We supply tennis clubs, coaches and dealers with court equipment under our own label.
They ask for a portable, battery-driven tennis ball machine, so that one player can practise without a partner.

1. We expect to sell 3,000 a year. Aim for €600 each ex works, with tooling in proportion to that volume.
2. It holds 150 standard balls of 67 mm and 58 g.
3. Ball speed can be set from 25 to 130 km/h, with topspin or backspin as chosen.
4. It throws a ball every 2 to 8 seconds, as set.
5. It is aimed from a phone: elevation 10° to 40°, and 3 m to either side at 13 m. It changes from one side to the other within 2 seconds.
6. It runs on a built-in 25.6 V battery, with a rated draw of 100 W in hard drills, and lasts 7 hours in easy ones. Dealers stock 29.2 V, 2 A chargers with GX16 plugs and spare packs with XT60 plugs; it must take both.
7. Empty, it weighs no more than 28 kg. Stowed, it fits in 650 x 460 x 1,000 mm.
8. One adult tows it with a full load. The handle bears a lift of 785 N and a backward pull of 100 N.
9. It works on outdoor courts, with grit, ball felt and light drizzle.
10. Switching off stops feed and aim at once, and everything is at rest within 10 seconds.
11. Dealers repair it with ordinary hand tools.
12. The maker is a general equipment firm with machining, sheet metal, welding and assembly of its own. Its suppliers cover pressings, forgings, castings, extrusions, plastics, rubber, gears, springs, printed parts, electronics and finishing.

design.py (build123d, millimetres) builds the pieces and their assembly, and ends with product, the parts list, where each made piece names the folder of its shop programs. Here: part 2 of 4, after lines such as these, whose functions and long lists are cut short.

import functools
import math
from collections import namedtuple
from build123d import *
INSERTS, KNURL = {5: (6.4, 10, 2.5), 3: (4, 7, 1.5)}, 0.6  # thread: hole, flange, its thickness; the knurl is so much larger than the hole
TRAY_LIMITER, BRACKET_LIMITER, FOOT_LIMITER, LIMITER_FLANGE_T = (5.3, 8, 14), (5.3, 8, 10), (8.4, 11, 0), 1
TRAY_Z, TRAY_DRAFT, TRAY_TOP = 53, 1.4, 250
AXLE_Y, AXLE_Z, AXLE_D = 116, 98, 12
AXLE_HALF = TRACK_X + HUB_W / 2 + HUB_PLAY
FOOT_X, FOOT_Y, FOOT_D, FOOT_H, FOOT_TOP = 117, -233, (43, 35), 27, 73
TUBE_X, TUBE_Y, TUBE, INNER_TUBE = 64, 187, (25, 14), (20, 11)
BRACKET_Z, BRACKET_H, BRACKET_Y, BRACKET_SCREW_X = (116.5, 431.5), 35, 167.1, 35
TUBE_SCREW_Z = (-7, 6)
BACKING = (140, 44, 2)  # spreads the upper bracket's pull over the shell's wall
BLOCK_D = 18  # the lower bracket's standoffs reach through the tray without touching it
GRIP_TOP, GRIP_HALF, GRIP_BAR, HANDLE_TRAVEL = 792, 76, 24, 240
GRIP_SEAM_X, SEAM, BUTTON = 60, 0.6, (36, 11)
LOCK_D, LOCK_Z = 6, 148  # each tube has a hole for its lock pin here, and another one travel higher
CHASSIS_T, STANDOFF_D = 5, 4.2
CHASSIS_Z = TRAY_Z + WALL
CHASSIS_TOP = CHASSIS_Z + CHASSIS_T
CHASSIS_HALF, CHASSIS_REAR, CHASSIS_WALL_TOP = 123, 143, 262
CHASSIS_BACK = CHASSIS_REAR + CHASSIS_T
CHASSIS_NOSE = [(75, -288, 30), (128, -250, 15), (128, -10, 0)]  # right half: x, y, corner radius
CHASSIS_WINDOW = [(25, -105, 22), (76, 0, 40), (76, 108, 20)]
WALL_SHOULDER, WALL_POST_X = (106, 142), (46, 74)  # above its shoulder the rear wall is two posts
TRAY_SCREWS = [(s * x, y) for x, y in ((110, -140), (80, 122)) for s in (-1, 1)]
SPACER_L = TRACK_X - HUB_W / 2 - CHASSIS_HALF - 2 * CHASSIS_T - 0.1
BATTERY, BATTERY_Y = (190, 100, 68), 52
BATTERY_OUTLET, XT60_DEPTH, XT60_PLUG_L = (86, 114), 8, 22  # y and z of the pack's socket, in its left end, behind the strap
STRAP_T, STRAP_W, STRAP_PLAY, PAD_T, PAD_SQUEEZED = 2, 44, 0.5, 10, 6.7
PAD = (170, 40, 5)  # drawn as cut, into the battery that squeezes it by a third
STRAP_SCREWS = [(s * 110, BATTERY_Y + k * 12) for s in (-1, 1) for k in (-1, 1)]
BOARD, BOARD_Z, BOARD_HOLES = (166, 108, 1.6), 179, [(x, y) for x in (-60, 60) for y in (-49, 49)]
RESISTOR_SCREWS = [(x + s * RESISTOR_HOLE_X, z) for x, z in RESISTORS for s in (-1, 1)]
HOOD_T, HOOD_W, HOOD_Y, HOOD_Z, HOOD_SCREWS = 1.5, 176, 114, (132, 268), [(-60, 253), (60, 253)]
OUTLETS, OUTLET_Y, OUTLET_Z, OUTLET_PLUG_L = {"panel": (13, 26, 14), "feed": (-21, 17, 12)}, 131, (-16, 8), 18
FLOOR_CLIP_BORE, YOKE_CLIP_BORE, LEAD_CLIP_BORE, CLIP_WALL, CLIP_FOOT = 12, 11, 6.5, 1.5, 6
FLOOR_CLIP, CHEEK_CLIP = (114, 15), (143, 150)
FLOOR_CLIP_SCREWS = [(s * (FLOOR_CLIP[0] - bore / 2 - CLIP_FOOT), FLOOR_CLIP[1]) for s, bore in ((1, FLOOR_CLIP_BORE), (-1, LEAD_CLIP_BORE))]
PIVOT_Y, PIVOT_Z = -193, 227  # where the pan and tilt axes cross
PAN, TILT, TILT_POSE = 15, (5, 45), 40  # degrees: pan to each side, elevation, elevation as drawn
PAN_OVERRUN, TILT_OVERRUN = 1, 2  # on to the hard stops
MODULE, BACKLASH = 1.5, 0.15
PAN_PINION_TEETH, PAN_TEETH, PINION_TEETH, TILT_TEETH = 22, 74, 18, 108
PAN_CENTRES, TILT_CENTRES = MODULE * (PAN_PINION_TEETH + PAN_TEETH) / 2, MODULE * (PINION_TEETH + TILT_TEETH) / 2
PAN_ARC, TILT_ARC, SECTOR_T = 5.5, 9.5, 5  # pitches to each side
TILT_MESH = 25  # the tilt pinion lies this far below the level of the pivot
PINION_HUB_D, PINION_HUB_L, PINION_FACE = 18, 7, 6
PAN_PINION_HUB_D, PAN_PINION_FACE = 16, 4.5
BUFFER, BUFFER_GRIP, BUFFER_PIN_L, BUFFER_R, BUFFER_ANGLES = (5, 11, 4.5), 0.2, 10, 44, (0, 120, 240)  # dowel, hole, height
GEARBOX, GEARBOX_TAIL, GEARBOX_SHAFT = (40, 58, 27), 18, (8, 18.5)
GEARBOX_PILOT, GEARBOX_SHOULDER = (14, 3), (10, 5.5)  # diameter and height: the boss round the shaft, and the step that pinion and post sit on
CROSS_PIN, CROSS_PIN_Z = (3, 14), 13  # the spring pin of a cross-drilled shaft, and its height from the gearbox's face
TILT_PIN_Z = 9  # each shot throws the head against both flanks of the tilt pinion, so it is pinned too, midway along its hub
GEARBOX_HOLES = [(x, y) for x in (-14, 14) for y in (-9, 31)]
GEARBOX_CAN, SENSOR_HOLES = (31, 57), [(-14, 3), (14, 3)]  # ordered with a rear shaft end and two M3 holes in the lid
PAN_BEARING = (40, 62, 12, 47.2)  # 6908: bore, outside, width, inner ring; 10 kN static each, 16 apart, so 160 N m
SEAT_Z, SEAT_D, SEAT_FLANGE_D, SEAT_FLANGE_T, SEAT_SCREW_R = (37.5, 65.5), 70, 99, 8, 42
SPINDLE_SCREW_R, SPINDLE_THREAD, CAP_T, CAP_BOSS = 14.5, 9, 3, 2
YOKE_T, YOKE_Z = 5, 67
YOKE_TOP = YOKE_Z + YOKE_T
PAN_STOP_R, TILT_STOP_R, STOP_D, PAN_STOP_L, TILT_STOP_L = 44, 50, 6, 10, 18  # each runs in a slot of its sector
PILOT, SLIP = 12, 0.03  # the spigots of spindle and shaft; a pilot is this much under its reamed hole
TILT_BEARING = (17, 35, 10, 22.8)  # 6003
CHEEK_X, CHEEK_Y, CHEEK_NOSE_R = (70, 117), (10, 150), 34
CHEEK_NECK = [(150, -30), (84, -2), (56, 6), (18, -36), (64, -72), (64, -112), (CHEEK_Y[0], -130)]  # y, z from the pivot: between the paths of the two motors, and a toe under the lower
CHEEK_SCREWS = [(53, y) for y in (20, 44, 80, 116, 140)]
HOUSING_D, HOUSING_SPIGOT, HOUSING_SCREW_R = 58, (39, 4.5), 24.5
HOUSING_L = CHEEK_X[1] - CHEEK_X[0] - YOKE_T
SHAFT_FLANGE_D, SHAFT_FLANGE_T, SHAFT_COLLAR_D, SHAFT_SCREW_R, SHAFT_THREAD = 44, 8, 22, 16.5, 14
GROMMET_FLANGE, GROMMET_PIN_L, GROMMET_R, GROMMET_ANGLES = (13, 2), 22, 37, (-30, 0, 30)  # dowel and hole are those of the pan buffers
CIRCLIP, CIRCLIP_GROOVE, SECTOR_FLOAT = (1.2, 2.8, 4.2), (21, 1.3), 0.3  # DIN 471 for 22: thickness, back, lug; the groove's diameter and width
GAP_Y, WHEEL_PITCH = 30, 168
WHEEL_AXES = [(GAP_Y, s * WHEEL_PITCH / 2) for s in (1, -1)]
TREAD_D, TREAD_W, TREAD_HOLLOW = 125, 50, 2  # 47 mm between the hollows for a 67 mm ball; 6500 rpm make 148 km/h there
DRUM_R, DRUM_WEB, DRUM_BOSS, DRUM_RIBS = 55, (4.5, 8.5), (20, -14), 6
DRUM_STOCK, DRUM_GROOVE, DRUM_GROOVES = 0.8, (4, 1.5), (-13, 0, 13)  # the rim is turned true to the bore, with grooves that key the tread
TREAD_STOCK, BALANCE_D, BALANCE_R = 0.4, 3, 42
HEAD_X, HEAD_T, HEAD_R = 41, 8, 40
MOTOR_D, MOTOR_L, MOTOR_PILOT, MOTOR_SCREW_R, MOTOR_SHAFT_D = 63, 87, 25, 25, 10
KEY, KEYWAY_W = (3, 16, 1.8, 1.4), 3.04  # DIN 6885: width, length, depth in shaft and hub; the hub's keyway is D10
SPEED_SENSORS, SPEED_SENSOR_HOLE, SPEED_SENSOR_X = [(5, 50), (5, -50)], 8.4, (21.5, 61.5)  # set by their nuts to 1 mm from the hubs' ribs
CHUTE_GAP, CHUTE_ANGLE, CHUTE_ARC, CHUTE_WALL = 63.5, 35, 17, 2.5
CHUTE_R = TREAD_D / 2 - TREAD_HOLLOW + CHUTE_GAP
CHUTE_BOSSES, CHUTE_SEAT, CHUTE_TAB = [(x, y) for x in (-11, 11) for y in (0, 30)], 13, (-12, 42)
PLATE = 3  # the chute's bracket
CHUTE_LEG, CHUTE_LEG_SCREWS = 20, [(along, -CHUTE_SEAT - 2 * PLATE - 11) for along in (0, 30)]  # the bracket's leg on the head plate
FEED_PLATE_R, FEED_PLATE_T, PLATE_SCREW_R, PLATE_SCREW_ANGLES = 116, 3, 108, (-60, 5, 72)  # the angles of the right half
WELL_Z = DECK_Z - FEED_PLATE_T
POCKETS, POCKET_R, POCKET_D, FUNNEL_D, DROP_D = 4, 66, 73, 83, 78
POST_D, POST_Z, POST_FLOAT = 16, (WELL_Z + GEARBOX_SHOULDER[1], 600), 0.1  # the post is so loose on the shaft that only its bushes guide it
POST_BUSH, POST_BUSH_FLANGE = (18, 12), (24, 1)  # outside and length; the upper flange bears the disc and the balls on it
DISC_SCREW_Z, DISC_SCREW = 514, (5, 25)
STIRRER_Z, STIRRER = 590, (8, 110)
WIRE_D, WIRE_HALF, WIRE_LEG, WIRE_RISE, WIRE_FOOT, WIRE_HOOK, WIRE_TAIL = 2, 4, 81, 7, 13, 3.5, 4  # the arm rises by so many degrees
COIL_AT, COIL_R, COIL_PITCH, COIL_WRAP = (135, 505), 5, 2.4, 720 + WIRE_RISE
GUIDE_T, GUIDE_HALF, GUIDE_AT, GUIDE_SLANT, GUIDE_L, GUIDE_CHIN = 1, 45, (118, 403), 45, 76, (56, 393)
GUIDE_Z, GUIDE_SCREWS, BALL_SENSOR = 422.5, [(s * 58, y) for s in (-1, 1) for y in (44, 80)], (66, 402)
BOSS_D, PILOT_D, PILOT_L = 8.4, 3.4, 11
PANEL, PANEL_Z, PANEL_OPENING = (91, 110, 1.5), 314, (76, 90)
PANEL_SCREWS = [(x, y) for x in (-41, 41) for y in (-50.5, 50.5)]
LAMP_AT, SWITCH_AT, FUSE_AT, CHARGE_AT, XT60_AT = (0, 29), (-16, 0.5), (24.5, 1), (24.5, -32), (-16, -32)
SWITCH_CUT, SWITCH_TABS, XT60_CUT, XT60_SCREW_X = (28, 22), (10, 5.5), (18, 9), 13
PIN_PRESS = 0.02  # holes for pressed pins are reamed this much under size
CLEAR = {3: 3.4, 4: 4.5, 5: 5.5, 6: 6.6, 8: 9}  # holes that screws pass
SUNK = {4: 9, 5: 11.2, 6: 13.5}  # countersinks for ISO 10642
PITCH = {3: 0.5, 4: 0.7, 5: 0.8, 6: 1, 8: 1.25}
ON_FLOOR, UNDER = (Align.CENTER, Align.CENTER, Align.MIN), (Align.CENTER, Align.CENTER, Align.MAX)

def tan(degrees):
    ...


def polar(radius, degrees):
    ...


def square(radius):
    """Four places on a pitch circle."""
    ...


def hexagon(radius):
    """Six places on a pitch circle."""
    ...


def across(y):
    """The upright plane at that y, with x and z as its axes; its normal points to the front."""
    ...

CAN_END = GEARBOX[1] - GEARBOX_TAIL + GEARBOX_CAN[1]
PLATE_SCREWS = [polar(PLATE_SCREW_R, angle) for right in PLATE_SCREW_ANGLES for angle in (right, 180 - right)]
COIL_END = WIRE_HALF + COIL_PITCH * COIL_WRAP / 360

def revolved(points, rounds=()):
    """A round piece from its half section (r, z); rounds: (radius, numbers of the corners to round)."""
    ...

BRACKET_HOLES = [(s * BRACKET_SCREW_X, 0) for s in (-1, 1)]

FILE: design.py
def drum_casting(bore):
    """The launch wheel's hub as cast; +z is its outer, dished side."""
    (web0, web1), (boss_d, boss_z), w = DRUM_WEB, DRUM_BOSS, TREAD_W / 2
    inside, rim = DRUM_R - 4.6, DRUM_R + DRUM_STOCK
    section = [(bore / 2 + 0.6, boss_z), (boss_d / 2 - 0.6, boss_z), (boss_d / 2, web0), (inside - 0.4, web0), (inside + 0.8, -w), (rim, -w), (rim - TREAD_W * tan(0.6), w), (inside + 0.4, w), (inside - 0.4, web1), (bore / 2, web1)]
    with BuildPart() as drum:
        add(revolved(section, [(1.5, [2, 3]), (3, [8])]))
        with BuildPart(mode=Mode.PRIVATE) as rib:
            for r, z in ((boss_d / 2 - 2, boss_z + 2), (34, 4.5 - w), (inside + 1.5, 4.5 - w)):
                with BuildSketch(Plane.YZ.offset(r)):
                    Polygon((-2.1, web0 + 1), (-1.5, z), (1.5, z), (2.1, web0 + 1), align=None)
            loft(ruled=True)
        with PolarLocations(0, DRUM_RIBS, start_angle=30):
            add(rib.part)
    return drum.part


def drum_rim():
    """The turned rim with its grooves: (r, z) from the inner side to the outer."""
    (wide, deep), w = DRUM_GROOVE, TREAD_W / 2
    grooves = [(DRUM_R - sunk, z + s * wide / 2) for z in DRUM_GROOVES for sunk, s in ((0, -1), (deep, -1), (deep, 1), (0, 1))]
    return [(DRUM_R, -w), *grooves, (DRUM_R, w)]


def make_launch_hub():
    with BuildPart() as hub:
        add(drum_casting(MOTOR_SHAFT_D - 2))
        add(revolved([*drum_rim(), (DRUM_R + 2, TREAD_W / 2), (DRUM_R + 2, -TREAD_W / 2)]), mode=Mode.SUBTRACT)
        Cylinder(MOTOR_SHAFT_D / 2, TREAD_W, mode=Mode.SUBTRACT)
        Box(MOTOR_SHAFT_D / 2 + KEY[3], KEYWAY_W, TREAD_W, align=(Align.MIN, Align.CENTER, Align.CENTER), mode=Mode.SUBTRACT)
        with Locations((BALANCE_R, 0)):
            Cylinder(BALANCE_D / 2, TREAD_W, mode=Mode.SUBTRACT)
    return hub.part


def tread_face(stock):
    """Three points of the hollow running face."""
    r, w = TREAD_D / 2 + stock, TREAD_W / 2 - 1.5 - stock
    return (r, -w), (r - TREAD_HOLLOW, 0), (r, w)


def tread_moulding(stock):
    w, r, (low, middle, high) = TREAD_W / 2, TREAD_D / 2, tread_face(stock)
    with BuildPart() as tread:
        with BuildSketch(Plane.XZ):
            with BuildLine():
                Polyline(low, (r - 1, 0.5 - w), (DRUM_R + 1, -w), *drum_rim(), (DRUM_R + 1, w), (r - 1, w - 0.5), high)
                ThreePointArc(low, middle, high)
            make_face()
        revolve(axis=Axis.Z)
    return tread.part


def make_tread():
    return tread_moulding(0)


# ================================================================ sheet metal: every bend has a radius of one thickness
# A flange: the middle of its root, the way it points, its width, its angle (+ up), its face from the end of the bend, and its own flanges
Flange = namedtuple("Flange", "at heading width angle face flanges", defaults=[()])
Sheet = namedtuple("Sheet", "thickness face flanges", defaults=[()])


def folded(sheet):
    t = sheet.thickness
    with BuildPart() as part:
        extrude(sheet.face, amount=t, dir=(0, 0, 1))
        for flange in sheet.flanges:
            root, hinge = Pos(*flange.at) * Rot(0, 0, flange.heading - 90), 2 * t if flange.angle > 0 else -t
            with BuildPart(mode=Mode.PRIVATE) as bend:
                with BuildSketch(Plane.XZ):
                    Rectangle(flange.width, t, align=(Align.CENTER, Align.MIN))
                revolve(axis=Axis((0, 0, hinge), (flange.angle, 0, 0)), revolution_arc=abs(flange.angle))
            leg = folded(Sheet(t, flange.face, flange.flanges))
            add([root * bend.part, root * Pos(0, 0, hinge) * Rot(flange.angle, 0, 0) * Pos(0, 0, -hinge) * leg])
    return part.part


def leaf(width, length, holes=(), corner=0):
    """A rectangular flange with holes (x, y, diameter) and, if its end is free, round corners."""
    with BuildSketch() as face:
        Rectangle(width, length, align=(Align.CENTER, Align.MIN))
        if corner:
            fillet(face.vertices().group_by(Axis.Y)[-1], corner)
        for x, y, d in holes:
            with Locations((x, y)):
                Circle(d / 2, mode=Mode.SUBTRACT)
    return face.sketch


def arc_slot(radius, middle, half, width):
    with BuildSketch() as slot:
        with BuildLine():
            arc = CenterArc((0, 0), radius, middle - half, 2 * half)
        SlotArc(arc, width)
    return slot.sketch


def rounded(corners):
    """A face from its corners (x, y, radius)."""
    with BuildSketch() as face:
        Polygon(*[c[:2] for c in corners], align=None)
        for x, y, radius in corners:
            if radius:
                fillet(face.vertices().sort_by_distance((x, y, 0))[0], radius)
    return face.sketch


def symmetric(half):
    """A face from the corners of its right half."""
    return rounded(half + [(-x, y, r) for x, y, r in half[::-1]])


def pierced(face, holes):
    """The face with round holes: (places, diameter)."""
    with BuildSketch() as plate:
        add(face)
        for places, d in holes:
            with Locations(*places):
                Circle(d / 2, mode=Mode.SUBTRACT)
    return plate.sketch


def on(place, spots, z=0, flip=False):
    """Places for fasteners at the spots of a plane, z above it."""
    return [place * Pos(*spot, z) * Rot(180 * flip, 0, 0) for spot in spots]


def countersunk(part, sinks, thickness):
    """The piece with holes for countersunk screws: (places at the heads, thread)."""
    with BuildPart() as piece:
        add(part)
        for places, d in sinks:
            r, head = CLEAR[d] / 2, SUNK[d] / 2
            hole = revolved([(0, 0), (head, 0), (r, r - head), (r, -thickness), (0, -thickness)])
            add([place * hole for place in places], mode=Mode.SUBTRACT)
    return piece.part


def on_pan_axis(places):
    return [(x, y + PIVOT_Y) for x, y in places]


FEET = [(s * FOOT_X, FOOT_Y) for s in (-1, 1)]
BUFFERS = [polar(BUFFER_R, angle) for angle in BUFFER_ANGLES]
CHASSIS_HOLES = [(TRAY_SCREWS, 5), (STRAP_SCREWS, 3), (FLOOR_CLIP_SCREWS, 4), (FEET, CLEAR[8]), (on_pan_axis([(0, 0)]), SEAT_D + 0.3), (on_pan_axis(BUFFERS), BUFFER[0] - PIN_PRESS)]
CHASSIS_SINKS = [(on(Pos(0, PIVOT_Y), hexagon(SEAT_SCREW_R), CHASSIS_T), 5)]
WALL_FOOT = CHASSIS_TOP + CHASSIS_T  # where the chassis's upright flanges begin
WALL_HOLES = [(HOOD_SCREWS + RESISTOR_SCREWS, 3), ([(x, BRACKET_Z[0]) for x, _ in BRACKET_HOLES], 5), ([(x, BOARD_Z + z) for x, z in BOARD_HOLES], STANDOFF_D)]


def chassis_sheet():
    side_y, rear_y, rear_half = (30, 132), CHASSIS_REAR - CHASSIS_T, 112
    half = [*CHASSIS_NOSE, (CHASSIS_HALF - 5, side_y[0], 3.5), (CHASSIS_HALF, side_y[0], 0), (CHASSIS_HALF, side_y[1], 0), (rear_half, side_y[1], 3), (rear_half, rear_y, 0)]
    with BuildSketch() as floor:
        add(pierced(symmetric(half), CHASSIS_HOLES))
        add(symmetric(CHASSIS_WINDOW), mode=Mode.SUBTRACT)
        with Locations((0, PIVOT_Y)):
            add(arc_slot(PAN_CENTRES, 180, PAN + 2 * PAN_OVERRUN, PAN_PINION_HUB_D + 3), mode=Mode.SUBTRACT)
    width, middle, flanges = side_y[1] - side_y[0], sum(side_y) / 2, []
    for s in (-1, 1):
        lug = rounded([(-s * width / 2, 0, 0), (s * width / 2, 0, 0), (s * width / 2, 18, 8), (s * (middle - AXLE_Y + 22), 50, 12), (-s * width / 2, 50, 12)])
        flanges.append(Flange((s * CHASSIS_HALF, middle), 90 - 90 * s, width, 90, pierced(lug, [([(s * (middle - AXLE_Y), AXLE_Z - WALL_FOOT)], AXLE_D + 0.3)])))
    (low, high), (inner, outer) = WALL_SHOULDER, WALL_POST_X
    wall = symmetric([(rear_half, WALL_FOOT, 0), (rear_half, low, 10), (outer, high, 20), (outer, CHASSIS_WALL_TOP, 8), (inner, CHASSIS_WALL_TOP, 8), (inner, high, 15)])
    flanges.append(Flange((0, rear_y), 90, 2 * rear_half, 90, Pos(0, -WALL_FOOT) * pierced(wall, WALL_HOLES)))
    return Sheet(CHASSIS_T, floor.sketch, flanges)


def make_chassis():
    return countersunk(folded(chassis_sheet()), CHASSIS_SINKS, CHASSIS_T)


CHEEK_FOOT = (YOKE_TOP + 2 * YOKE_T - PIVOT_Z, YOKE_TOP + YOKE_T - PIVOT_Z)  # where the inner and the outer cheek begin, from the pivot


def cheek_face(foot):
    """A side of the yoke, y and z from the pivot: a post that reaches forward between the two motors."""
    with BuildSketch() as face:
        neck = [(y, z, 15) for y, z in CHEEK_NECK[:-1]] + [(*CHEEK_NECK[-1], 3)]
        add(rounded([(CHEEK_Y[0], foot, 0), (CHEEK_Y[1], foot, 0), *neck[:3], (*polar(CHEEK_NOSE_R, 55), 0), (0, 0, 0), (*polar(CHEEK_NOSE_R, -125), 0), *neck[3:]]))
        Circle(CHEEK_NOSE_R)
    return pierced(face.sketch, [([(0, 0)], HOUSING_SPIGOT[0] + 0.2), (square(HOUSING_SCREW_R), CLEAR[4])])


CHEEK_CLIP_SCREWS = [(CHEEK_CLIP[0], CHEEK_CLIP[1] + way * (bore / 2 + CLIP_FOOT) - PIVOT_Z) for way, bore in ((-1, YOKE_CLIP_BORE), (1, LEAD_CLIP_BORE))]
CHEEK_MIDDLE, CHEEK_W = sum(CHEEK_Y) / 2, CHEEK_Y[1] - CHEEK_Y[0]
YOKE_SINKS = [(on(Pos(), hexagon(SPINDLE_SCREW_R), YOKE_T), 5), (on(Pos(-PAN_CENTRES, 0), GEARBOX_HOLES, flip=True), 4)]


def pan_yoke_sheet():
    edge, left, front = CHEEK_X[1] - YOKE_T, -PAN_CENTRES - GEARBOX[0] / 2 - 5, -36
    base = rounded([(edge - YOKE_T, CHEEK_Y[0], 2.5), (edge, CHEEK_Y[0], 0), (edge, CHEEK_Y[1], 0), (36, CHEEK_Y[1], 12), (-30, 44, 30), (left, 44, 8), (left, -22, 8), (-20, front, 60), (66, front, 30)])
    holes = [(CHEEK_SCREWS, 5), ([(0, 0)], PILOT), ([(-PAN_STOP_R, 0)], STOP_D - PIN_PRESS), ([(-PAN_CENTRES, 0)], GEARBOX_PILOT[0])]
    cheek = Pos(CHEEK_MIDDLE, -CHEEK_FOOT[1]) * pierced(cheek_face(CHEEK_FOOT[1]), [(CHEEK_CLIP_SCREWS, 4)]).mirror(Plane.YZ)
    return Sheet(YOKE_T, pierced(base, holes), [Flange((edge, CHEEK_MIDDLE), 0, CHEEK_W, 90, cheek)])


def make_pan_yoke():
    return countersunk(folded(pan_yoke_sheet()), YOKE_SINKS, YOKE_T)


TILT_PINION_AT, TILT_STOP_AT = polar(TILT_CENTRES, -TILT_MESH), polar(TILT_STOP_R, -sum(TILT) / 2)
CHEEK_SINKS = [(on(Pos(*TILT_PINION_AT) * Rot(180, 0, 0), GEARBOX_HOLES), 4)]


def yoke_cheek_sheet():
    face = pierced(cheek_face(CHEEK_FOOT[0]), [([TILT_PINION_AT], GEARBOX_PILOT[0]), ([TILT_STOP_AT], STOP_D - PIN_PRESS)])
    foot = leaf(CHEEK_W, 21, [(CHEEK_MIDDLE - y, CHEEK_X[0] - YOKE_T - x, CLEAR[5]) for x, y in CHEEK_SCREWS], 6)
    return Sheet(YOKE_T, face, [Flange((CHEEK_MIDDLE, CHEEK_FOOT[0]), -90, CHEEK_W, -90, foot)])


def make_yoke_cheek():
    return countersunk(folded(yoke_cheek_sheet()), CHEEK_SINKS, YOKE_T)


def by_chute(along, up):
    """A place of the chute's frame on the head plate."""
    (y, z), (a, b), (c, d) = WHEEL_AXES[0], polar(along, CHUTE_ANGLE), polar(up - CHUTE_R, CHUTE_ANGLE + 90)
    return y + a + c, z + b + d


MOTOR_SCREWS = [(y + u, z + v) for y, z in WHEEL_AXES for u, v in square(MOTOR_SCREW_R)]
GROMMETS = [polar(GROMMET_R, angle) for angle in GROMMET_ANGLES]

def head_plate_sheet():
    top, rear, front, low = WHEEL_PITCH / 2, GAP_Y + HEAD_R, GAP_Y - HEAD_R, -CHUTE_SEAT - 2 * PLATE - CHUTE_LEG
    arm = [(rear, -44, 15), (*by_chute(CHUTE_TAB[0], low), 8), (*by_chute(CHUTE_TAB[1], low), 8), (*by_chute(CHUTE_TAB[1], 10), 15), (rear, 46, 30)]
    with BuildSketch() as face:
        add(rounded([(front, top, 0), (-30, 0, 60), (front, -top, 0), (rear, -top, 0), *arm, (rear, top, 0)]))
        with Locations(*WHEEL_AXES):
            Circle(HEAD_R)
    taps = [by_chute(*place) for place in CHUTE_LEG_SCREWS]
    return Sheet(HEAD_T, pierced(face.sketch, [(WHEEL_AXES, MOTOR_PILOT + 0.2), (MOTOR_SCREWS + square(SHAFT_SCREW_R), CLEAR[5]), ([(0, 0)], PILOT), (SPEED_SENSORS, SPEED_SENSOR_HOLE), (taps, 5), (GROMMETS, BUFFER[0] - PIN_PRESS)]))


def make_head_plate():
    return folded(head_plate_sheet())


def chute_bracket_sheet():
    """An angle under the chute's bosses, in the chute's frame"""
    middle, width, root = sum(CHUTE_TAB) / 2, CHUTE_TAB[1] - CHUTE_TAB[0], HEAD_X - 2 * PLATE
    shelf = rounded([(root, CHUTE_TAB[0], 0), (root, CHUTE_TAB[1], 0), (-22, CHUTE_TAB[1], 8), (-22, CHUTE_TAB[0], 8)])
    leg = leaf(width, CHUTE_LEG, [(middle - along, -CHUTE_SEAT - 2 * PLATE - up, CLEAR[5]) for along, up in CHUTE_LEG_SCREWS], 8)
    return Sheet(PLATE, pierced(shelf, [(CHUTE_BOSSES, CLEAR[4])]), [Flange((root, middle), 0, width, -90, leg)])


def make_chute_bracket():
    return folded(chute_bracket_sheet())


STRAP_Z = CHASSIS_TOP + BATTERY[2] + PAD_SQUEEZED


def strap_sheet():
    """A hat over the battery, with a lip in front and behind."""
    t, lip = STRAP_T, 50
    x, y = (size / 2 + STRAP_PLAY - t for size in BATTERY[:2])
    quarter = [(x, STRAP_W / 2, 0), (lip / 2, STRAP_W / 2, 8), (lip / 2, y, 0)]
    half = quarter + [(-u, v, r) for u, v, r in quarter[::-1]]
    drop = STRAP_Z - CHASSIS_TOP - 3 * t
    foot = leaf(STRAP_W, 19, [(v - BATTERY_Y, u - x - 3 * t, CLEAR[3]) for u, v in STRAP_SCREWS if u > 0], 4)
    legs = [Flange((s * x, 0), 90 - 90 * s, STRAP_W, -90, leaf(STRAP_W, drop), [Flange((0, drop), 90, STRAP_W, 90, foot)]) for s in (-1, 1)]
    lips = [Flange((0, s * y), 90 * s, lip, -90, leaf(lip, 20, corner=5)) for s in (-1, 1)]
    return Sheet(t, rounded(half + [(-u, -v, r) for u, v, r in half]), lips + legs)


def make_battery_strap():
    return folded(strap_sheet())


def make_battery_pad():
    with BuildPart() as pad:
        with BuildSketch():
            RectangleRounded(*PAD)
        extrude(amount=PAD_T)
    return pad.part


def hood_sheet():
    """Keeps felt and stray balls off the board, and carries the two sockets; it hooks over the chassis's rear wall."""
    t = HOOD_T
    front, rear = HOOD_Y + 2 * t - OUTLET_Y, CHASSIS_BACK - t - OUTLET_Y
    with BuildSketch() as top:
        with Locations((0, (front + rear) / 2)):
            Rectangle(HOOD_W, rear - front)
        for x, width, depth in OUTLETS.values():
            with Locations((x, 0)):
                RectangleRounded(width + 0.2, depth + 0.2, 0.5, mode=Mode.SUBTRACT)
    foot = leaf(HOOD_W, 21, [(x, HOOD_Z[1] - t - z, CLEAR[3]) for x, z in HOOD_SCREWS], 5)
    return Sheet(t, top.sketch, [Flange((0, rear), 90, HOOD_W, -90, foot), Flange((0, front), -90, HOOD_W, -90, leaf(HOOD_W, HOOD_Z[1] - HOOD_Z[0] - t, corner=8))])


def make_board_hood():
    return folded(hood_sheet())


def guide_sheet():
    """A slanting channel under the drop hole, which leads the ball forward over the chute's lip."""
    t, (sin, cos) = GUIDE_T, polar(1, GUIDE_SLANT)[::-1]
    top, tab_y, flanges = GUIDE_Z - 2 * t, (34, 87), []
    for s in (-1, 1):
        on_side = lambda y, z: (-s * ((y - GUIDE_AT[0]) * sin + (z - GUIDE_AT[1]) * cos + GUIDE_L / 2), (z - GUIDE_AT[1]) * sin - (y - GUIDE_AT[0]) * cos - 2 * t)
        outline = rounded([(-s * GUIDE_L / 2, 0, 0), (s * GUIDE_L / 2, 0, 0), (*on_side(*GUIDE_CHIN), 8), (*on_side(tab_y[0], top - 8), 0), (*on_side(tab_y[0], top), 0), (*on_side(tab_y[1], top), 0), (*on_side(tab_y[1], top - 3), 0)])
        middle, width = sum(tab_y) / 2, tab_y[1] - tab_y[0]
        tab = leaf(width, 18, [(s * (middle - y), x - GUIDE_HALF - 2 * t, CLEAR[4]) for x, y in GUIDE_SCREWS if x > 0], 4)
        side = pierced(outline, [([on_side(*BALL_SENSOR)], 12.4)] if s < 0 else [])
        flanges.append(Flange((s * (GUIDE_HALF - t), -GUIDE_L / 2), 90 - 90 * s, GUIDE_L, 90, side, [Flange(on_side(middle, top), 90 + s * (90 - GUIDE_SLANT), width, -90, tab)]))
    return Sheet(t, Pos(0, -GUIDE_L) * leaf(2 * (GUIDE_HALF - t), GUIDE_L), flanges)


def make_ball_guide():
    return folded(guide_sheet())


XT60_SCREWS = [(XT60_AT[0] + s * XT60_SCREW_X, XT60_AT[1]) for s in (-1, 1)]


def feed_plate_sheet():
    with BuildSketch() as face:
        Circle(FEED_PLATE_R)
    return Sheet(FEED_PLATE_T, pierced(face.sketch, [([(0, POCKET_R)], DROP_D), ([(0, 0)], GEARBOX_PILOT[0] + 0.2), (PLATE_SCREWS + [(-x, -y) for x, y in GEARBOX_HOLES], CLEAR[4])]))


def make_feed_plate():
    return folded(feed_plate_sheet())


def panel_sheet():
    with BuildSketch() as face:
        RectangleRounded(*PANEL[:2], 3)
        for at, size in ((SWITCH_AT, SWITCH_CUT), (XT60_AT, XT60_CUT)):
            with Locations(at):
                RectangleRounded(size[0] + 0.2, size[1] + 0.2, 0.5, mode=Mode.SUBTRACT)
    return Sheet(PANEL[2], pierced(face.sketch, [(PANEL_SCREWS + XT60_SCREWS, CLEAR[3]), ([LAMP_AT, FUSE_AT], 12.2), ([CHARGE_AT], 16.2)]))


def make_rear_panel():
    return folded(panel_sheet())


def backing_sheet():
    with BuildSketch() as face:
        RectangleRounded(*BACKING[:2], 10)
    return Sheet(BACKING[2], pierced(face.sketch, [(BRACKET_HOLES, INSERTS[5][0] + KNURL + 0.4)]))


def make_backing_plate():
    return folded(backing_sheet())


def make_main_board():
    with BuildPart() as board:
        with BuildSketch():
            RectangleRounded(*BOARD[:2], 3)
            with Locations(*BOARD_HOLES):
                Circle(1.6, mode=Mode.SUBTRACT)
        extrude(amount=BOARD[2])
    return board.part


# ================================================================ gears
def tip_radius(teeth):
    return MODULE * (teeth + 2) / 2


def tooth_gaps(teeth, numbers):
    """Involute gaps of 20 degrees; gap 0 follows the tooth that lies on +x."""
    pitch = MODULE * teeth / 2
    base, root = polar(pitch, 20)[0], pitch - 1.25 * MODULE
    involute = lambda r: math.sqrt((r / base) ** 2 - 1) - math.acos(base / r)
    half = lambda r: math.degrees(math.pi / 2 / teeth + BACKLASH / 2 / pitch - involute(pitch) + involute(max(r, base)))
    radii = [max(base, root + 0.4 * MODULE), pitch + 0.1 * MODULE, tip_radius(teeth) + 0.2]
    with BuildSketch() as gap:
        with BuildLine():
            for s in (-1, 1):
                flank = ThreePointArc([polar(r, s * half(r)) for r in radii])
                Line(polar(root, s * 0.7 * half(radii[0])), flank @ 0)
            Line([polar(root, s * 0.7 * half(radii[0])) for s in (-1, 1)])
            Polyline(polar(radii[2], -half(radii[2])), (radii[2] + 1, 0), polar(radii[2], half(radii[2])))
        make_face()
    return [Rot(0, 0, (k + 0.5) * 360 / teeth) * gap.sketch for k in numbers]


def sector_blank(teeth, pitches, hub_r):
    tip, angle = tip_radius(teeth), pitches * 360 / teeth
    flare = angle + math.degrees(math.acos(hub_r / tip))
    with BuildSketch() as blank:
        with BuildLine():
            ThreePointArc(polar(tip, -angle), (tip, 0), polar(tip, angle))
            ThreePointArc(polar(hub_r, -flare), (-hub_r, 0), polar(hub_r, flare))
            for s in (-1, 1):
                Line(polar(tip, s * angle), polar(hub_r, s * flare))
        make_face()
    return blank.sketch


PAN_HUB_R, TILT_HUB_R = 53.5, 24


def pan_sector_sheet():
    with BuildSketch() as face:
        add(pierced(sector_blank(PAN_TEETH, PAN_ARC, PAN_HUB_R), [([(0, 0)], SEAT_D + 0.2), ([(-x, y) for x, y in BUFFERS], BUFFER[1])]))
        add(arc_slot(PAN_STOP_R, 0, PAN + PAN_OVERRUN - 0.5, STOP_D + 1), mode=Mode.SUBTRACT)
    return Sheet(SECTOR_T, face.sketch)


def tilt_sector_sheet():
    with BuildSketch() as face:
        add(pierced(sector_blank(TILT_TEETH, TILT_ARC, TILT_HUB_R), [(GROMMETS, BUFFER[1]), ([(0, 0)], SHAFT_COLLAR_D)]))
        add(arc_slot(TILT_STOP_R, 0, (TILT[1] - TILT[0]) / 2 + TILT_OVERRUN - 0.5, STOP_D + 1), mode=Mode.SUBTRACT)
    return Sheet(SECTOR_T, face.sketch)


def toothed(sheet, teeth, pitches, hub_r):
    """The teeth run on into the blank's flanks, until these fall below the root circle."""
    tip = tip_radius(teeth)
    count = math.ceil(pitches + teeth * (math.acos(hub_r / tip) - math.acos(hub_r / (tip - 2.25 * MODULE))) / math.tau)
    with BuildPart() as sector:
        with BuildSketch():
            add(sheet.face)
            add(tooth_gaps(teeth, range(-count, count)), mode=Mode.SUBTRACT)
        extrude(amount=sheet.thickness)
    return sector.part


def make_pan_sector():
    return toothed(pan_sector_sheet(), PAN_TEETH, PAN_ARC, PAN_HUB_R)


def make_pan_buffer():
    """Drawn as moulded, into the dowel and the hole that squeeze it"""
    bore, outside, high = (BUFFER[0] - BUFFER_GRIP) / 2, (BUFFER[1] + BUFFER_GRIP) / 2, BUFFER[2]
    return revolved([(bore + 0.3, 0), (outside - 0.5, 0), (outside, high / 2), (outside - 0.5, high), (bore + 0.3, high), (bore, high / 2)])


def make_tilt_sector():
    return toothed(tilt_sector_sheet(), TILT_TEETH, TILT_ARC, TILT_HUB_R)


# ================================================================ turned pieces
# Each outline runs (r, z) from one end to the other; a third figure is a chamfer at that corner
def chamfered(outline):
    points = []
    for before, (r, z, *size), after in zip(outline[:1] + outline, outline, outline[1:] + outline[-1:]):
        for other in (before, after) if size else ():
            share = size[0] / math.dist((r, z), other[:2])
            points.append((r + (other[0] - r) * share, z + (other[1] - z) * share))
        points += [] if size else [(r, z)]
    return points


def blind(d, depth, face, way, pitch):
    """A tapped hole from an end face: the thread, then the drill's run-out and point."""
    core = (d - pitch) / 2
    return [(0, face + way * (depth + 3 * pitch + core * tan(20))), (core, face + way * (depth + 3 * pitch)), (core, face + way * depth), (d / 2, face + way * depth), (d / 2, face)]


def tapped(places, d, depth):
    """Blind tapped holes, as solids; each place's z points out of the work."""
    hole = revolved(blind(d, depth, 0, -1, PITCH[d]) + [(0, 0)])
    return [place * hole for place in places]


PINION_BORE = GEARBOX_SHAFT[0] / 2 + 0.01
PINION_L, PAN_PINION_L = PINION_HUB_L + PINION_FACE, PINION_HUB_L + PAN_PINION_FACE
PINION_PIN_Z, PAN_PINION_PIN_Z = TILT_PIN_Z - GEARBOX_SHOULDER[1], GEARBOX_SHOULDER[1] + PAN_PINION_L - CROSS_PIN_Z


def pinion_outline(teeth, hub_d, length):
    tip = tip_radius(teeth)
    return [(PINION_BORE, 0, 0.3), (hub_d / 2, 0, 0.5), (hub_d / 2, PINION_HUB_L), (tip, PINION_HUB_L, 0.5), (tip, length, 0.5), (PINION_BORE, length, 0.3)]


PINION, PAN_PINION = pinion_outline(PINION_TEETH, PINION_HUB_D, PINION_L), pinion_outline(PAN_PINION_TEETH, PAN_PINION_HUB_D, PAN_PINION_L)


def hobbed(outline, teeth, face):
    with BuildPart() as pinion:
        add(revolved(closed(outline)))
        with BuildSketch(Plane.XY.offset(PINION_HUB_L)):
            add(tooth_gaps(teeth, range(teeth)))
        extrude(amount=face, mode=Mode.SUBTRACT)
    return pinion.part


def make_pinion():
    with BuildPart() as pinion:
        add(hobbed(PINION, PINION_TEETH, PINION_FACE))
        with Locations((0, 0, PINION_PIN_Z)):
            Cylinder(CROSS_PIN[0] / 2, 2 * PINION_HUB_D, rotation=(0, 90, 0), mode=Mode.SUBTRACT)
    return pinion.part


def make_pan_pinion():
    with BuildPart() as pinion:
        add(hobbed(PAN_PINION, PAN_PINION_TEETH, PAN_PINION_FACE))
        with Locations((0, 0, PAN_PINION_PIN_Z)):
            Cylinder(CROSS_PIN[0] / 2, 2 * PAN_PINION_HUB_D, rotation=(0, 90, 0), mode=Mode.SUBTRACT)
    return pinion.part


def bearing_bore(bearing, z0, z1):
    """A seat at each end, N7. The shoulder between them stops the outer rings, and its bore keeps the sleeve within 0.45 of the axis."""
    r, width, shoulder = bearing[1] / 2 - 0.005, bearing[2], bearing[3] / 2 + 0.35
    return [(r, z1, 0.5), (r, z1 - width), (shoulder, z1 - width), (shoulder, z0 + width), (r, z0 + width), (r, z0, 0.5)]


def closed(outline):
    """The corners of a ring's section, chamfered all round."""
    return chamfered([outline[-1][:2], *outline, outline[0][:2]])[1:-1]


SEAT_FLANGE_Z = (CHASSIS_Z - SEAT_FLANGE_T, CHASSIS_Z)
SEAT = [(SEAT_D / 2, SEAT_Z[0], 0.5), (SEAT_D / 2, SEAT_FLANGE_Z[0]), (SEAT_FLANGE_D / 2, SEAT_FLANGE_Z[0], 0.5), (SEAT_FLANGE_D / 2, SEAT_FLANGE_Z[1], 0.5), (SEAT_D / 2, SEAT_FLANGE_Z[1]), (SEAT_D / 2, SEAT_Z[1], 0.5)]


def make_pan_seat():
    with BuildPart() as seat:
        add(revolved(closed(SEAT + bearing_bore(PAN_BEARING, *SEAT_Z))))
        with Locations(*hexagon(SEAT_SCREW_R)):
            Cylinder(2.5, SEAT_Z[1], align=ON_FLOOR, mode=Mode.SUBTRACT)
    return seat.part


PILOT_R = (PILOT - SLIP) / 2
SPINDLE_END, SPINDLE_R, SPINDLE_SHOULDER = SEAT_Z[0] + CAP_BOSS + 0.3, PAN_BEARING[0] / 2 - 0.005, PAN_BEARING[3] / 2 - 0.1
SPINDLE = [(0, SPINDLE_END), (SPINDLE_R, SPINDLE_END, 1), (SPINDLE_R, SEAT_Z[1]), (SPINDLE_SHOULDER, SEAT_Z[1]), (SPINDLE_SHOULDER, YOKE_Z, 0.3), (PILOT_R, YOKE_Z), (PILOT_R, YOKE_TOP - 0.3, 0.5), (0, YOKE_TOP - 0.3)]
SPINDLE_TAPS = on(Pos(), hexagon(SPINDLE_SCREW_R), YOKE_Z)
END_THREAD = 12  # depth of the M6 threads in spindle and axle


def make_pan_spindle():
    with BuildPart() as spindle:
        add(revolved(chamfered(SPINDLE)))
        add(tapped([Pos(0, 0, SPINDLE_END) * Rot(180, 0, 0)], 6, END_THREAD), mode=Mode.SUBTRACT)
        add(tapped(SPINDLE_TAPS, 5, SPINDLE_THREAD), mode=Mode.SUBTRACT)
    return spindle.part


CAP = [(0, -CAP_T), (SPINDLE_SHOULDER, -CAP_T, 0.5), (SPINDLE_SHOULDER, 0), (SPINDLE_R - 0.1, 0), (SPINDLE_R - 0.1, CAP_BOSS, 0.5), (0, CAP_BOSS)]


def make_spindle_cap():
    """Draws both inner rings and the sleeve against the spindle's shoulder."""
    return countersunk(revolved(chamfered(CAP)), [(on(Pos(), [(0, 0)], -CAP_T, flip=True), 6)], CAP_T + CAP_BOSS)


HOUSING_Z = (-HOUSING_SPIGOT[1], HOUSING_L + HOUSING_SPIGOT[1])
HOUSING = [(HOUSING_SPIGOT[0] / 2, HOUSING_Z[0], 0.5), (HOUSING_SPIGOT[0] / 2, 0), (HOUSING_D / 2, 0, 0.5), (HOUSING_D / 2, HOUSING_L, 0.5), (HOUSING_SPIGOT[0] / 2, HOUSING_L), (HOUSING_SPIGOT[0] / 2, HOUSING_Z[1], 0.5)]
HOUSING_TAPS, HOUSING_THREAD = [Pos(x, y, z) * Rot(turn, 0, 0) for z, turn in ((0, 180), (HOUSING_L, 0)) for x, y in square(HOUSING_SCREW_R)], 13


def make_tilt_housing():
    with BuildPart() as housing:
        add(revolved(closed(HOUSING + bearing_bore(TILT_BEARING, *HOUSING_Z))))
        add(tapped(HOUSING_TAPS, 4, HOUSING_THREAD), mode=Mode.SUBTRACT)
    return housing.part


# The tilt shaft's z is the product's x
HEAD_BACK, HOUSING_X, SHAFT_R = HEAD_X + HEAD_T, CHEEK_X[0] + YOKE_T, TILT_BEARING[0] / 2 - 0.005
SECTOR_X, SHAFT_SEAT, COLLAR_R = HEAD_BACK + SHAFT_FLANGE_T, HOUSING_X + HOUSING_Z[0], (SHAFT_COLLAR_D - SLIP) / 2
SHAFT_END, CIRCLIP_SEAT = HOUSING_X + HOUSING_Z[1] - 0.5, SECTOR_X + SECTOR_T + SECTOR_FLOAT + CIRCLIP[0]
SHAFT = [(0, HEAD_X + 0.3), (PILOT_R, HEAD_X + 0.3, 0.5), (PILOT_R, HEAD_BACK), (SHAFT_FLANGE_D / 2, HEAD_BACK, 0.5), (SHAFT_FLANGE_D / 2, SECTOR_X, 0.5), (COLLAR_R, SECTOR_X), (COLLAR_R, SHAFT_SEAT, 0.5), (SHAFT_R, SHAFT_SEAT), (SHAFT_R, SHAFT_END, 1), (0, SHAFT_END)]


def make_tilt_shaft():
    with BuildPart() as shaft:
        add(revolved(chamfered(SHAFT)))
        add(tapped([Pos(0, 0, SHAFT_END)], 8, SHAFT_THREAD), mode=Mode.SUBTRACT)
        add(ring(CIRCLIP_GROOVE[0], SHAFT_FLANGE_D, CIRCLIP_GROOVE[1], CIRCLIP_SEAT - CIRCLIP_GROOVE[1]), mode=Mode.SUBTRACT)
        with Locations(*square(SHAFT_SCREW_R)):
            Cylinder(2.5, SHAFT_END, align=ON_FLOOR, mode=Mode.SUBTRACT)
    return shaft.part


AXLE = [(0, -AXLE_HALF), (AXLE_D / 2, -AXLE_HALF, 0.5), (AXLE_D / 2, AXLE_HALF, 0.5), (0, AXLE_HALF)]
AXLE_ENDS = [Pos(0, 0, -AXLE_HALF) * Rot(180, 0, 0), Pos(0, 0, AXLE_HALF)]


def make_axle():
    with BuildPart() as axle:
        add(revolved(chamfered(AXLE)))
        add(tapped(AXLE_ENDS, 6, END_THREAD), mode=Mode.SUBTRACT)
    return axle.part


SPACER = [(6.15, 0), (8.9, 0, 0.5), (8.9, SPACER_L, 0.5), (6.15, SPACER_L)]


def make_axle_spacer():
    return revolved(chamfered(SPACER))


BLOCK_L = BRACKET_Y - CHASSIS_BACK
BLOCK = [(BRACKET_LIMITER[0] / 2, 0), (BLOCK_D / 2, 0, 0.3), (BLOCK_D / 2, BLOCK_L, 2), (BRACKET_LIMITER[0] / 2, BLOCK_L)]


def make_bracket_standoff():
    """Stands on the chassis's rear wall; its screw's clamp keeps it flat there under the handle's rated load."""
    return revolved(chamfered(BLOCK))


def sleeve(bearing, span):
    """Stands between two inner rings, in the shoulder's bore; its own bore has a lead-in at each end."""
    bore, outside, length = bearing[0] / 2 + 0.1, bearing[3] / 2 - 0.1, span[1] - span[0] - 2 * bearing[2]
    return [(bore, 0, 0.5), (outside, 0, 0.3), (outside, length, 0.3), (bore, length, 0.5)]


PAN_SLEEVE, TILT_SLEEVE = sleeve(PAN_BEARING, SEAT_Z), sleeve(TILT_BEARING, HOUSING_Z)


def make_pan_sleeve():
    return revolved(closed(PAN_SLEEVE))


def make_tilt_sleeve():
    return revolved(closed(TILT_SLEEVE))


POST = [(0, POST_Z[0]), (POST_D / 2, POST_Z[0], 0.5), (POST_D / 2, POST_Z[1], 1.5), (0, POST_Z[1])]
POST_BORE, POST_BORE_TOP, PIN_Z = (GEARBOX_SHAFT[0] + POST_FLOAT) / 2, WELL_Z + GEARBOX_SHAFT[1] + 2, WELL_Z + CROSS_PIN_Z


def make_feed_post():
    with BuildPart() as post:
        add(revolved(chamfered(POST)))
        add(revolved([(0, POST_Z[0]), (POST_BORE + 0.3, POST_Z[0]), (POST_BORE, POST_Z[0] + 0.3), (POST_BORE, POST_BORE_TOP), (0, POST_BORE_TOP + POST_BORE * tan(31))]), mode=Mode.SUBTRACT)
        for z, d in ((PIN_Z, CROSS_PIN[0]), (DISC_SCREW_Z, DISC_SCREW[0]), (STIRRER_Z, STIRRER[0] + 0.1)):
            with Locations((0, 0, z)):
                Cylinder(d / 2, 2 * POST_D, rotation=(0, 90, 0), mode=Mode.SUBTRACT)
        with Locations((0, 0, STIRRER_Z)):
            Cylinder(2, POST_D, align=ON_FLOOR, mode=Mode.SUBTRACT)
    return post.part


def make_stirrer():
    r, half = STIRRER[0] / 2, STIRRER[1] / 2
    return revolved(chamfered([(0, -half), (r, -half, 0.8), (r, half, 0.8), (0, half)]))


WIRE_END = (COIL_END + 2 * WIRE_HOOK, WIRE_FOOT - WIRE_TAIL, -COIL_R)


def make_separator_wire():
    """A hairpin whose legs each run through a coil into a foot with a hook; the coils' axis is x."""
    on_arm = lambda x, along: Vector(x, -along, -COIL_R).rotate(Axis.X, -WIRE_RISE)
    with BuildPart() as wire:
        with BuildLine() as path:
            ThreePointArc(on_arm(-WIRE_HALF, WIRE_LEG), on_arm(0, WIRE_LEG + WIRE_HALF), on_arm(WIRE_HALF, WIRE_LEG))
            for s in (-1, 1):
                coil = [on_arm(s * (WIRE_HALF + (COIL_END - WIRE_HALF) * k / 24), 0).rotate(Axis.X, COIL_WRAP * k / 24) for k in range(25)]
                hook = [(s * (COIL_END + WIRE_HOOK - u), WIRE_FOOT + v, -COIL_R) for u, v in (polar(WIRE_HOOK, a) for a in (0, 90, 180))]
                leg = Line(on_arm(s * WIRE_HALF, WIRE_LEG), coil[0])
                Spline(coil, tangents=[leg % 1, (0, 1, 0)], tangent_scalars=(1, 1))
                Line(coil[-1], hook[0])
                ThreePointArc(hook)
                Line(hook[-1], (s * WIRE_END[0], *WIRE_END[1:]))
        with BuildSketch(Plane(WIRE_END, z_dir=(0, 1, 0))):
            Circle(WIRE_D / 2)
        sweep(path=path.wire())
    return wire.part


# ================================================================ bought pieces
def ring(bore, outside, high, z=0):
    return revolved([(bore / 2, z), (outside / 2, z), (outside / 2, z + high), (bore / 2, z + high)])


BUTTON_HEADS = {3: (5.7, 1.65, 2), 4: (7.6, 2.2, 2.5), 5: (9.5, 2.75, 3), 6: (10.5, 3.3, 4), 8: (14, 4.4, 5)}  # ISO 7380: head, height, key


@functools.cache
def make_screw(d, length):
    head, high, key = BUTTON_HEADS[d]
    with BuildPart() as screw:
        with BuildSketch(Plane.XZ):
            with BuildLine():
                Polyline((0.4 * d, high), (0, high), (0, -length), (0.38 * d, -length), (d / 2, 0.12 * d - length), (d / 2, 0), (head / 2, 0), (head / 2, 0.15 * high))
                RadiusArc((0.4 * d, high), (head / 2, 0.15 * high), 0.6 * head)
            make_face()
        revolve(axis=Axis.Z)
        with BuildSketch(Plane.XY.offset(high)):
            RegularPolygon(key / 2, 6, major_radius=False)
        extrude(amount=-0.6 * high, mode=Mode.SUBTRACT)
    return screw.part


@functools.cache
def make_sunk_screw(d, length):
    """ISO 10642; the head's top lies at z = 0."""
    with BuildPart() as screw:
        add(revolved([(0, -length), (0.4 * d, -length), (d / 2, 0.1 * d - length), (d / 2, -0.62 * d), (1.12 * d, 0), (0, 0)]))
        with BuildSketch():
            RegularPolygon(BUTTON_HEADS[d][2] / 2, 6, major_radius=False)
        extrude(amount=-0.45 * d, mode=Mode.SUBTRACT)
    return screw.part


def make_thumb_screw(d, length):
    """DIN 653, its knurl left smooth"""
    return revolved(chamfered([(0, -length), (d / 2, -length, 0.5), (d / 2, 0), (2 * d, 0, 0.5), (2 * d, 0.8 * d, 0.5), (0, 0.8 * d)]))


def make_tapping_screw(length):
    with BuildPart() as screw:
        add(revolved([(0, -length), (0.4, -length), (2.1, 3.4 - length), (2.1, 0), (4, 0), (4, 2), (2.6, 3.5), (0, 3.5)]))
        with Locations((0, 0, 3.5)):
            Box(4.4, 1, 4, mode=Mode.SUBTRACT)
            Box(1, 4.4, 4, mode=Mode.SUBTRACT)
    return screw.part


def make_set_screw():
    with BuildPart() as screw:
        add(revolved([(0, -5), (1.55, -5), (2, -4.5), (2, 0), (0, 0)]))
        with BuildSketch():
            RegularPolygon(1, 6, major_radius=False)
        extrude(amount=-2, mode=Mode.SUBTRACT)
    return screw.part


def make_nut(d, flats, high, collar=0):
    with BuildPart() as nut:
        with BuildSketch():
            RegularPolygon(flats / 2, 6, major_radius=False)
        extrude(amount=high)
        add(revolved(chamfered([(0, 0), (0.6 * flats, 0, 0.1 * flats), (0.6 * flats, high, 0.1 * flats), (0, high)])) if high > 0.25 * flats else ring(1, 1.12 * flats, high), mode=Mode.INTERSECT)
        if collar:
            with Locations((0, 0, high)):
                Cone(0.47 * flats, 0.4 * flats, collar, align=ON_FLOOR)
        Cylinder(d / 2, 3 * (high + collar), mode=Mode.SUBTRACT)
    return nut.part


def make_dowel(d, length):
    return revolved(chamfered([(0, 0), (d / 2, 0, d / 10), (d / 2, length, d / 10), (0, length)]))


def make_insert(d, length):
    """Set hot; what its knurl melts into the wall isn't drawn"""
    hole, flange, thick = INSERTS[d]
    return revolved([(d / 2, 0), (hole / 2 + 0.05, 0), (hole / 2 + 0.05, -length), (flange / 2, -length), (flange / 2, -length - thick), (d / 2, -length - thick)])


def make_limiter(size, length):
    """Its end lies at z = 0, its flange, if it has one, above the length. The knurl is drawn as a press"""
    bore, outside, flange = (d / 2 for d in size)
    head = [(flange, length), (flange, length + LIMITER_FLANGE_T), (bore, length + LIMITER_FLANGE_T)] if flange else [(bore, length)]
    return revolved([(bore, 0), (outside - 0.15, 0), (outside + 0.05, 0.4), (outside + 0.05, length), *head])


def make_post_bush():
    """Its flange's seat lies at z = 0, the flange above it."""
    bore, (outside, length), (flange, thick) = POST_D / 2 + 0.04, POST_BUSH, POST_BUSH_FLANGE
    return revolved(closed([(bore, thick - length, 0.3), (outside / 2 + 0.025, thick - length, 0.5), (outside / 2 + 0.025, 0), (flange / 2, 0), (flange / 2, thick), (bore, thick, 0.5)]))


def make_cross_pin():
    d, length = CROSS_PIN
    return ring(0.6 * d, d, length, -length / 2)


def make_grommet():
    """Its groove begins at z = 0. Drawn as moulded, into the dowel and the hole that squeeze it"""
    bore, groove, flange, thick = (BUFFER[0] - BUFFER_GRIP) / 2, (BUFFER[1] + BUFFER_GRIP) / 2, GROMMET_FLANGE[0] / 2, GROMMET_FLANGE[1]
    half = [(bore, -thick, 0.5), (flange, -thick, 1), (flange, 0), (groove, 0)]
    return revolved(closed(half + [(r, SECTOR_T - z, *size) for r, z, *size in half[::-1]]))


def make_circlip():
    """As it sits in its groove; the face that bears there lies at z = 0."""
    (thick, back, lug), r = CIRCLIP, CIRCLIP_GROOVE[0] / 2
    with BuildPart() as clip:
        with BuildSketch():
            with Locations((-back / 4, 0)):
                Circle(r + 0.75 * back)
            with Locations((r, 0)):
                RectangleRounded(2 * lug, 2.5 * lug, lug / 2)
                Rectangle(3 * lug, 2, mode=Mode.SUBTRACT)
            Circle(r, mode=Mode.SUBTRACT)
            with Locations(*[polar(r + lug / 2, s * 14) for s in (-1, 1)]):  # for the pliers
                Circle(1, mode=Mode.SUBTRACT)
        extrude(amount=-thick)
    return clip.part


def make_bearing(size):
    bore, outside, width, between = size
    return ring(bore, between, width), ring(between, outside, width)


def make_foot():
    cone = [(0, 0), (FOOT_D[0] / 2, 0), (FOOT_D[1] / 2, FOOT_H), (7, FOOT_H), (5.5, FOOT_H + 2)]
    stud = [(4, FOOT_H + 2), (4, TRAY_Z - 3.5), (7.5, TRAY_Z - 1.5), (7.5, TRAY_Z), (4, TRAY_Z), (4, FOOT_TOP), (0, FOOT_TOP)]
    return revolved(cone + stud, [(2, [1, 2])])


TUBE_Z = (BRACKET_Z[0] - BRACKET_H / 2, BRACKET_Z[1] + BRACKET_H / 2)


def make_handle_tube():
    with BuildPart() as tube:
        with BuildSketch(Plane.XY.offset(TUBE_Z[0])):
            RectangleRounded(*TUBE, 5)
        extrude(amount=TUBE_Z[1] - TUBE_Z[0])
        with BuildSketch(Plane.XY.offset(TUBE_Z[1])):
            RectangleRounded(INNER_TUBE[0] + 0.3, INNER_TUBE[1] + 0.3, 3)
        extrude(amount=TUBE_Z[0] + BRACKET_H - TUBE_Z[1], mode=Mode.SUBTRACT)
        with BuildSketch(across(2)), Locations(*[(0, BRACKET_Z[0] - z) for z in TUBE_SCREW_Z]):
            Circle(PILOT_D / 2)
        extrude(amount=TUBE[1], mode=Mode.SUBTRACT)
        with BuildSketch(Plane.YZ), Locations((0, LOCK_Z), (0, LOCK_Z + HANDLE_TRAVEL)):
            Circle(LOCK_D / 2)
        extrude(amount=-TUBE[0], mode=Mode.SUBTRACT)
    return tube.part

def make_handle():
    legs, inside = GRIP_TOP - 54, GRIP_HALF - GRIP_BAR
    half = [(inside, GRIP_TOP - GRIP_BAR, 9), (inside, legs, 0), (GRIP_HALF, legs, 0), (GRIP_HALF, GRIP_TOP, 22)]
    with BuildPart() as handle:
        with BuildSketch(Plane.XZ):
            add(symmetric(half))
        extrude(amount=11, both=True)
        fillet([e for e in handle.edges() if abs(e.center().Y) > 10 and e.center().Z > legs + 1], 5)
        with BuildPart(mode=Mode.PRIVATE) as seams:  # round the grip's top cover
            with BuildSketch(Plane.XY.offset(GRIP_TOP - GRIP_BAR / 2)), Locations((-GRIP_SEAM_X, 0), (GRIP_SEAM_X, 0)):
                Rectangle(SEAM, 2 * GRIP_BAR)
            extrude(amount=GRIP_BAR)
            add(scale(handle.part, (1, 0.95, 1), about=(0, 0, 0), mode=Mode.PRIVATE).translate((0, 0, -SEAM)), mode=Mode.SUBTRACT)
        add(seams.part, mode=Mode.SUBTRACT)
        with BuildSketch(Plane.XY.offset(legs)), Locations((-TUBE_X, 0), (TUBE_X, 0)):
            RectangleRounded(*INNER_TUBE, 3)
        extrude(amount=TUBE_Z[0] + BRACKET_H - legs)
        with BuildSketch(Plane.XY.offset(GRIP_TOP)):  # release button, in its opening
            SlotOverall(*(size + 2 * SEAM for size in BUTTON))
        extrude(amount=-1, mode=Mode.SUBTRACT)
        with BuildSketch(Plane.XY.offset(GRIP_TOP - 1)):
            SlotOverall(*BUTTON)
        extrude(amount=3.5, taper=15)
        with BuildSketch(across(11)), Locations((-TUBE_X, legs + 10), (TUBE_X, legs + 10)):  # rivets
            Circle(3)
            Circle(2.2, mode=Mode.SUBTRACT)
        extrude(amount=1, mode=Mode.SUBTRACT)
    return handle.part


CAN_AT = (4.5, -GEARBOX_CAN[0] / 2 - 0.2)


def make_gearmotor():
    """The mounting face lies at z = 0, the shaft along +z."""
    nose = GEARBOX[1] - GEARBOX_TAIL
    with BuildPart() as motor:
        with BuildSketch(), Locations((0, nose - GEARBOX[1] / 2)):
            RectangleRounded(*GEARBOX[:2], 5)
        extrude(amount=-GEARBOX[2])
        for y, d, length in ((nose - 1, GEARBOX_CAN[0], GEARBOX_CAN[1] - 3), (CAN_END - 4, 24, 4)):
            with BuildSketch(across(y)), Locations(CAN_AT):
                Circle(d / 2)
            extrude(amount=-length)
        Cylinder(GEARBOX_SHAFT[0] / 2 + 0.03, 2 * GEARBOX[2], mode=Mode.SUBTRACT)
        bore, pilot = GEARBOX_SHOULDER[0] / 2 + 0.1, (GEARBOX_PILOT[0] - SLIP) / 2
        add(revolved(chamfered([(bore, 0), (pilot, 0), (pilot, GEARBOX_PILOT[1], 0.5), (bore, GEARBOX_PILOT[1])])))
        with Locations(*GEARBOX_HOLES):
            Cylinder(2, 8, align=UNDER, mode=Mode.SUBTRACT)
        with Locations(*[(x, y, -GEARBOX[2]) for x, y in SENSOR_HOLES]):
            Cylinder(1.5, 8, align=ON_FLOOR, mode=Mode.SUBTRACT)
    return motor.part


def make_gearmotor_shaft(pin_z):
    """With a cross hole for a pin, so far from the gearbox's face."""
    (d, length), (step, shoulder) = GEARBOX_SHAFT, GEARBOX_SHOULDER
    with BuildPart() as shaft:
        add(revolved(chamfered([(0, -GEARBOX[2]), (d / 2, -GEARBOX[2]), (d / 2, 0.1), (step / 2, 0.1), (step / 2, shoulder), (d / 2, shoulder), (d / 2, length, 0.5), (0, length)])))
        with Locations((0, 0, pin_z)):
            Cylinder(CROSS_PIN[0] / 2, 2 * d, rotation=(0, 90, 0), mode=Mode.SUBTRACT)
    return shaft.part


def make_angle_sensor():
    """Sits on the gearbox's back (z = 0), over the magnet."""
    with BuildPart() as sensor:
        with BuildSketch(), Locations((0, SENSOR_HOLES[0][1])):
            SlotOverall(37, 9)
        extrude(amount=-2.5)
        with Locations((0, 3, 0)):
            Box(20, 26, 8, align=UNDER)
        with Locations((0, 19, -1)):  # keyed socket
            Box(10, 6, 6, align=UNDER)
        Cylinder(4.5, 4, align=UNDER, mode=Mode.SUBTRACT)
        with Locations(*SENSOR_HOLES):
            Cylinder(CLEAR[3] / 2, 20, mode=Mode.SUBTRACT)
    return sensor.part


def make_wheel_motor():
    """The mounting face lies at z = 0, the shaft along +z."""
    r, bore = MOTOR_D / 2, MOTOR_SHAFT_D / 2 + 1.05
    can = [(r, 0, 1), (r, -10), (r - 0.5, -10), (r - 0.5, 16 - MOTOR_L), (r, 16 - MOTOR_L), (r, 3 - MOTOR_L, 2), (13, 3 - MOTOR_L), (13, -MOTOR_L, 1)]
    with BuildPart() as motor:
        add(revolved(chamfered([(0, 5 - MOTOR_L), (bore, 5 - MOTOR_L), (bore, 3), (MOTOR_PILOT / 2, 3, 0.5), (MOTOR_PILOT / 2, 0), *can, (0, -MOTOR_L)])))
        with Locations(*square(MOTOR_SCREW_R)):
            Cylinder(2.5, 9, align=UNDER, mode=Mode.SUBTRACT)
    return motor.part


HUB_SEAT = (HEAD_BACK + DRUM_BOSS[1], HEAD_BACK + DRUM_WEB[1])  # from the motor's face
KEY_PLACE = Pos(MOTOR_SHAFT_D / 2 - KEY[2], 0, sum(HUB_SEAT) / 2 - 1) * Rot(0, 90, 0)


def make_key(high=KEY[0]):
    with BuildPart() as key:
        with BuildSketch():
            SlotOverall(KEY[1], KEY[0])
        extrude(amount=high)
    return key.part


def make_wheel_motor_shaft():
    r, end = MOTOR_SHAFT_D / 2 - 0.005, HUB_SEAT[1] - 0.5
    with BuildPart() as shaft:
        add(revolved(chamfered([(0, 6 - MOTOR_L), (r + 1, 6 - MOTOR_L), (r + 1, HUB_SEAT[0]), (r, HUB_SEAT[0]), (r, end, 0.5), (2.5, end), (2.5, end - 11), (0, end - 11)])))
        add(KEY_PLACE * make_key(), mode=Mode.SUBTRACT)
    return shaft.part


def make_barrel(d, length):
    """A threaded sensor; its face lies at z = 0."""
    return revolved(chamfered([(0, 0), (d / 2, 0, 0.5), (d / 2, length - 4), (d / 2 - 1, length - 4), (d / 2 - 1.5, length), (0, length)]))


def xt60_face():
    """The mouth of an XT60 socket, keyed by two cut corners, round its two pins."""
    with BuildSketch() as mouth:
        Polygon((-7.5, -3.6), (5, -3.6), (7.5, -1.5), (7.5, 1.5), (5, 3.6), (-7.5, 3.6), align=None)
        with GridLocations(7.2, 1, 2, 1):
            Circle(1.75, mode=Mode.SUBTRACT)
    return mouth.sketch


BATTERY_MOUTH = Plane.YZ.offset(-BATTERY[0] / 2).location * Pos(BATTERY_OUTLET[0] - BATTERY_Y, BATTERY_OUTLET[1] - CHASSIS_TOP) * Rot(180, 0, 0)


def make_battery():
    with BuildPart() as battery:
        Box(*BATTERY, align=ON_FLOOR)
        fillet(battery.edges(), 4)
        with BuildSketch(Plane(BATTERY_MOUTH)):
            add(xt60_face())
        extrude(amount=-XT60_DEPTH, mode=Mode.SUBTRACT)
    return battery.part


def make_battery_plug():
    with BuildPart() as plug:
        extrude(xt60_face(), amount=XT60_DEPTH, dir=(0, 0, -1))
        with BuildSketch():
            RectangleRounded(16, 8.2, 1)
        extrude(amount=XT60_PLUG_L - XT60_DEPTH)
    return plug.part


OUTLET_WALL, OUTLET_LATCH_Z = 1.5, 4.5


def make_outlet(name):
    """A keyed socket that snaps into sheet, whose upper face lies at z = 0."""
    _, width, depth = OUTLETS[name]
    with BuildPart() as socket:
        with BuildSketch(Plane.XY.offset(OUTLET_Z[0])):
            RectangleRounded(width, depth, 0.5)
        extrude(amount=OUTLET_Z[1] - OUTLET_Z[0])
        Box(width + 4, depth + 3, 1.5, align=ON_FLOOR)
        with Locations(*[(s * width / 2, 0, -HOOD_T - 0.02) for s in (-1, 1)]):  # barbs
            Box(1.2, 6, 3, align=UNDER)
        extrude(outlet_mouth(name, 0.1), amount=OUTLET_Z[1], mode=Mode.SUBTRACT)
        with Locations((0, depth / 2, OUTLET_LATCH_Z)):  # window for the plug's latch
            Box(6, 4, 2.2, mode=Mode.SUBTRACT)
    return socket.part


def outlet_mouth(name, play):
    _, width, depth = OUTLETS[name]
    with BuildSketch() as mouth:
        Rectangle(width - 2 * (OUTLET_WALL - play), depth - 2 * (OUTLET_WALL - play))
        chamfer(mouth.vertices().group_by(Axis.Y)[0], 2)
    return mouth.sketch
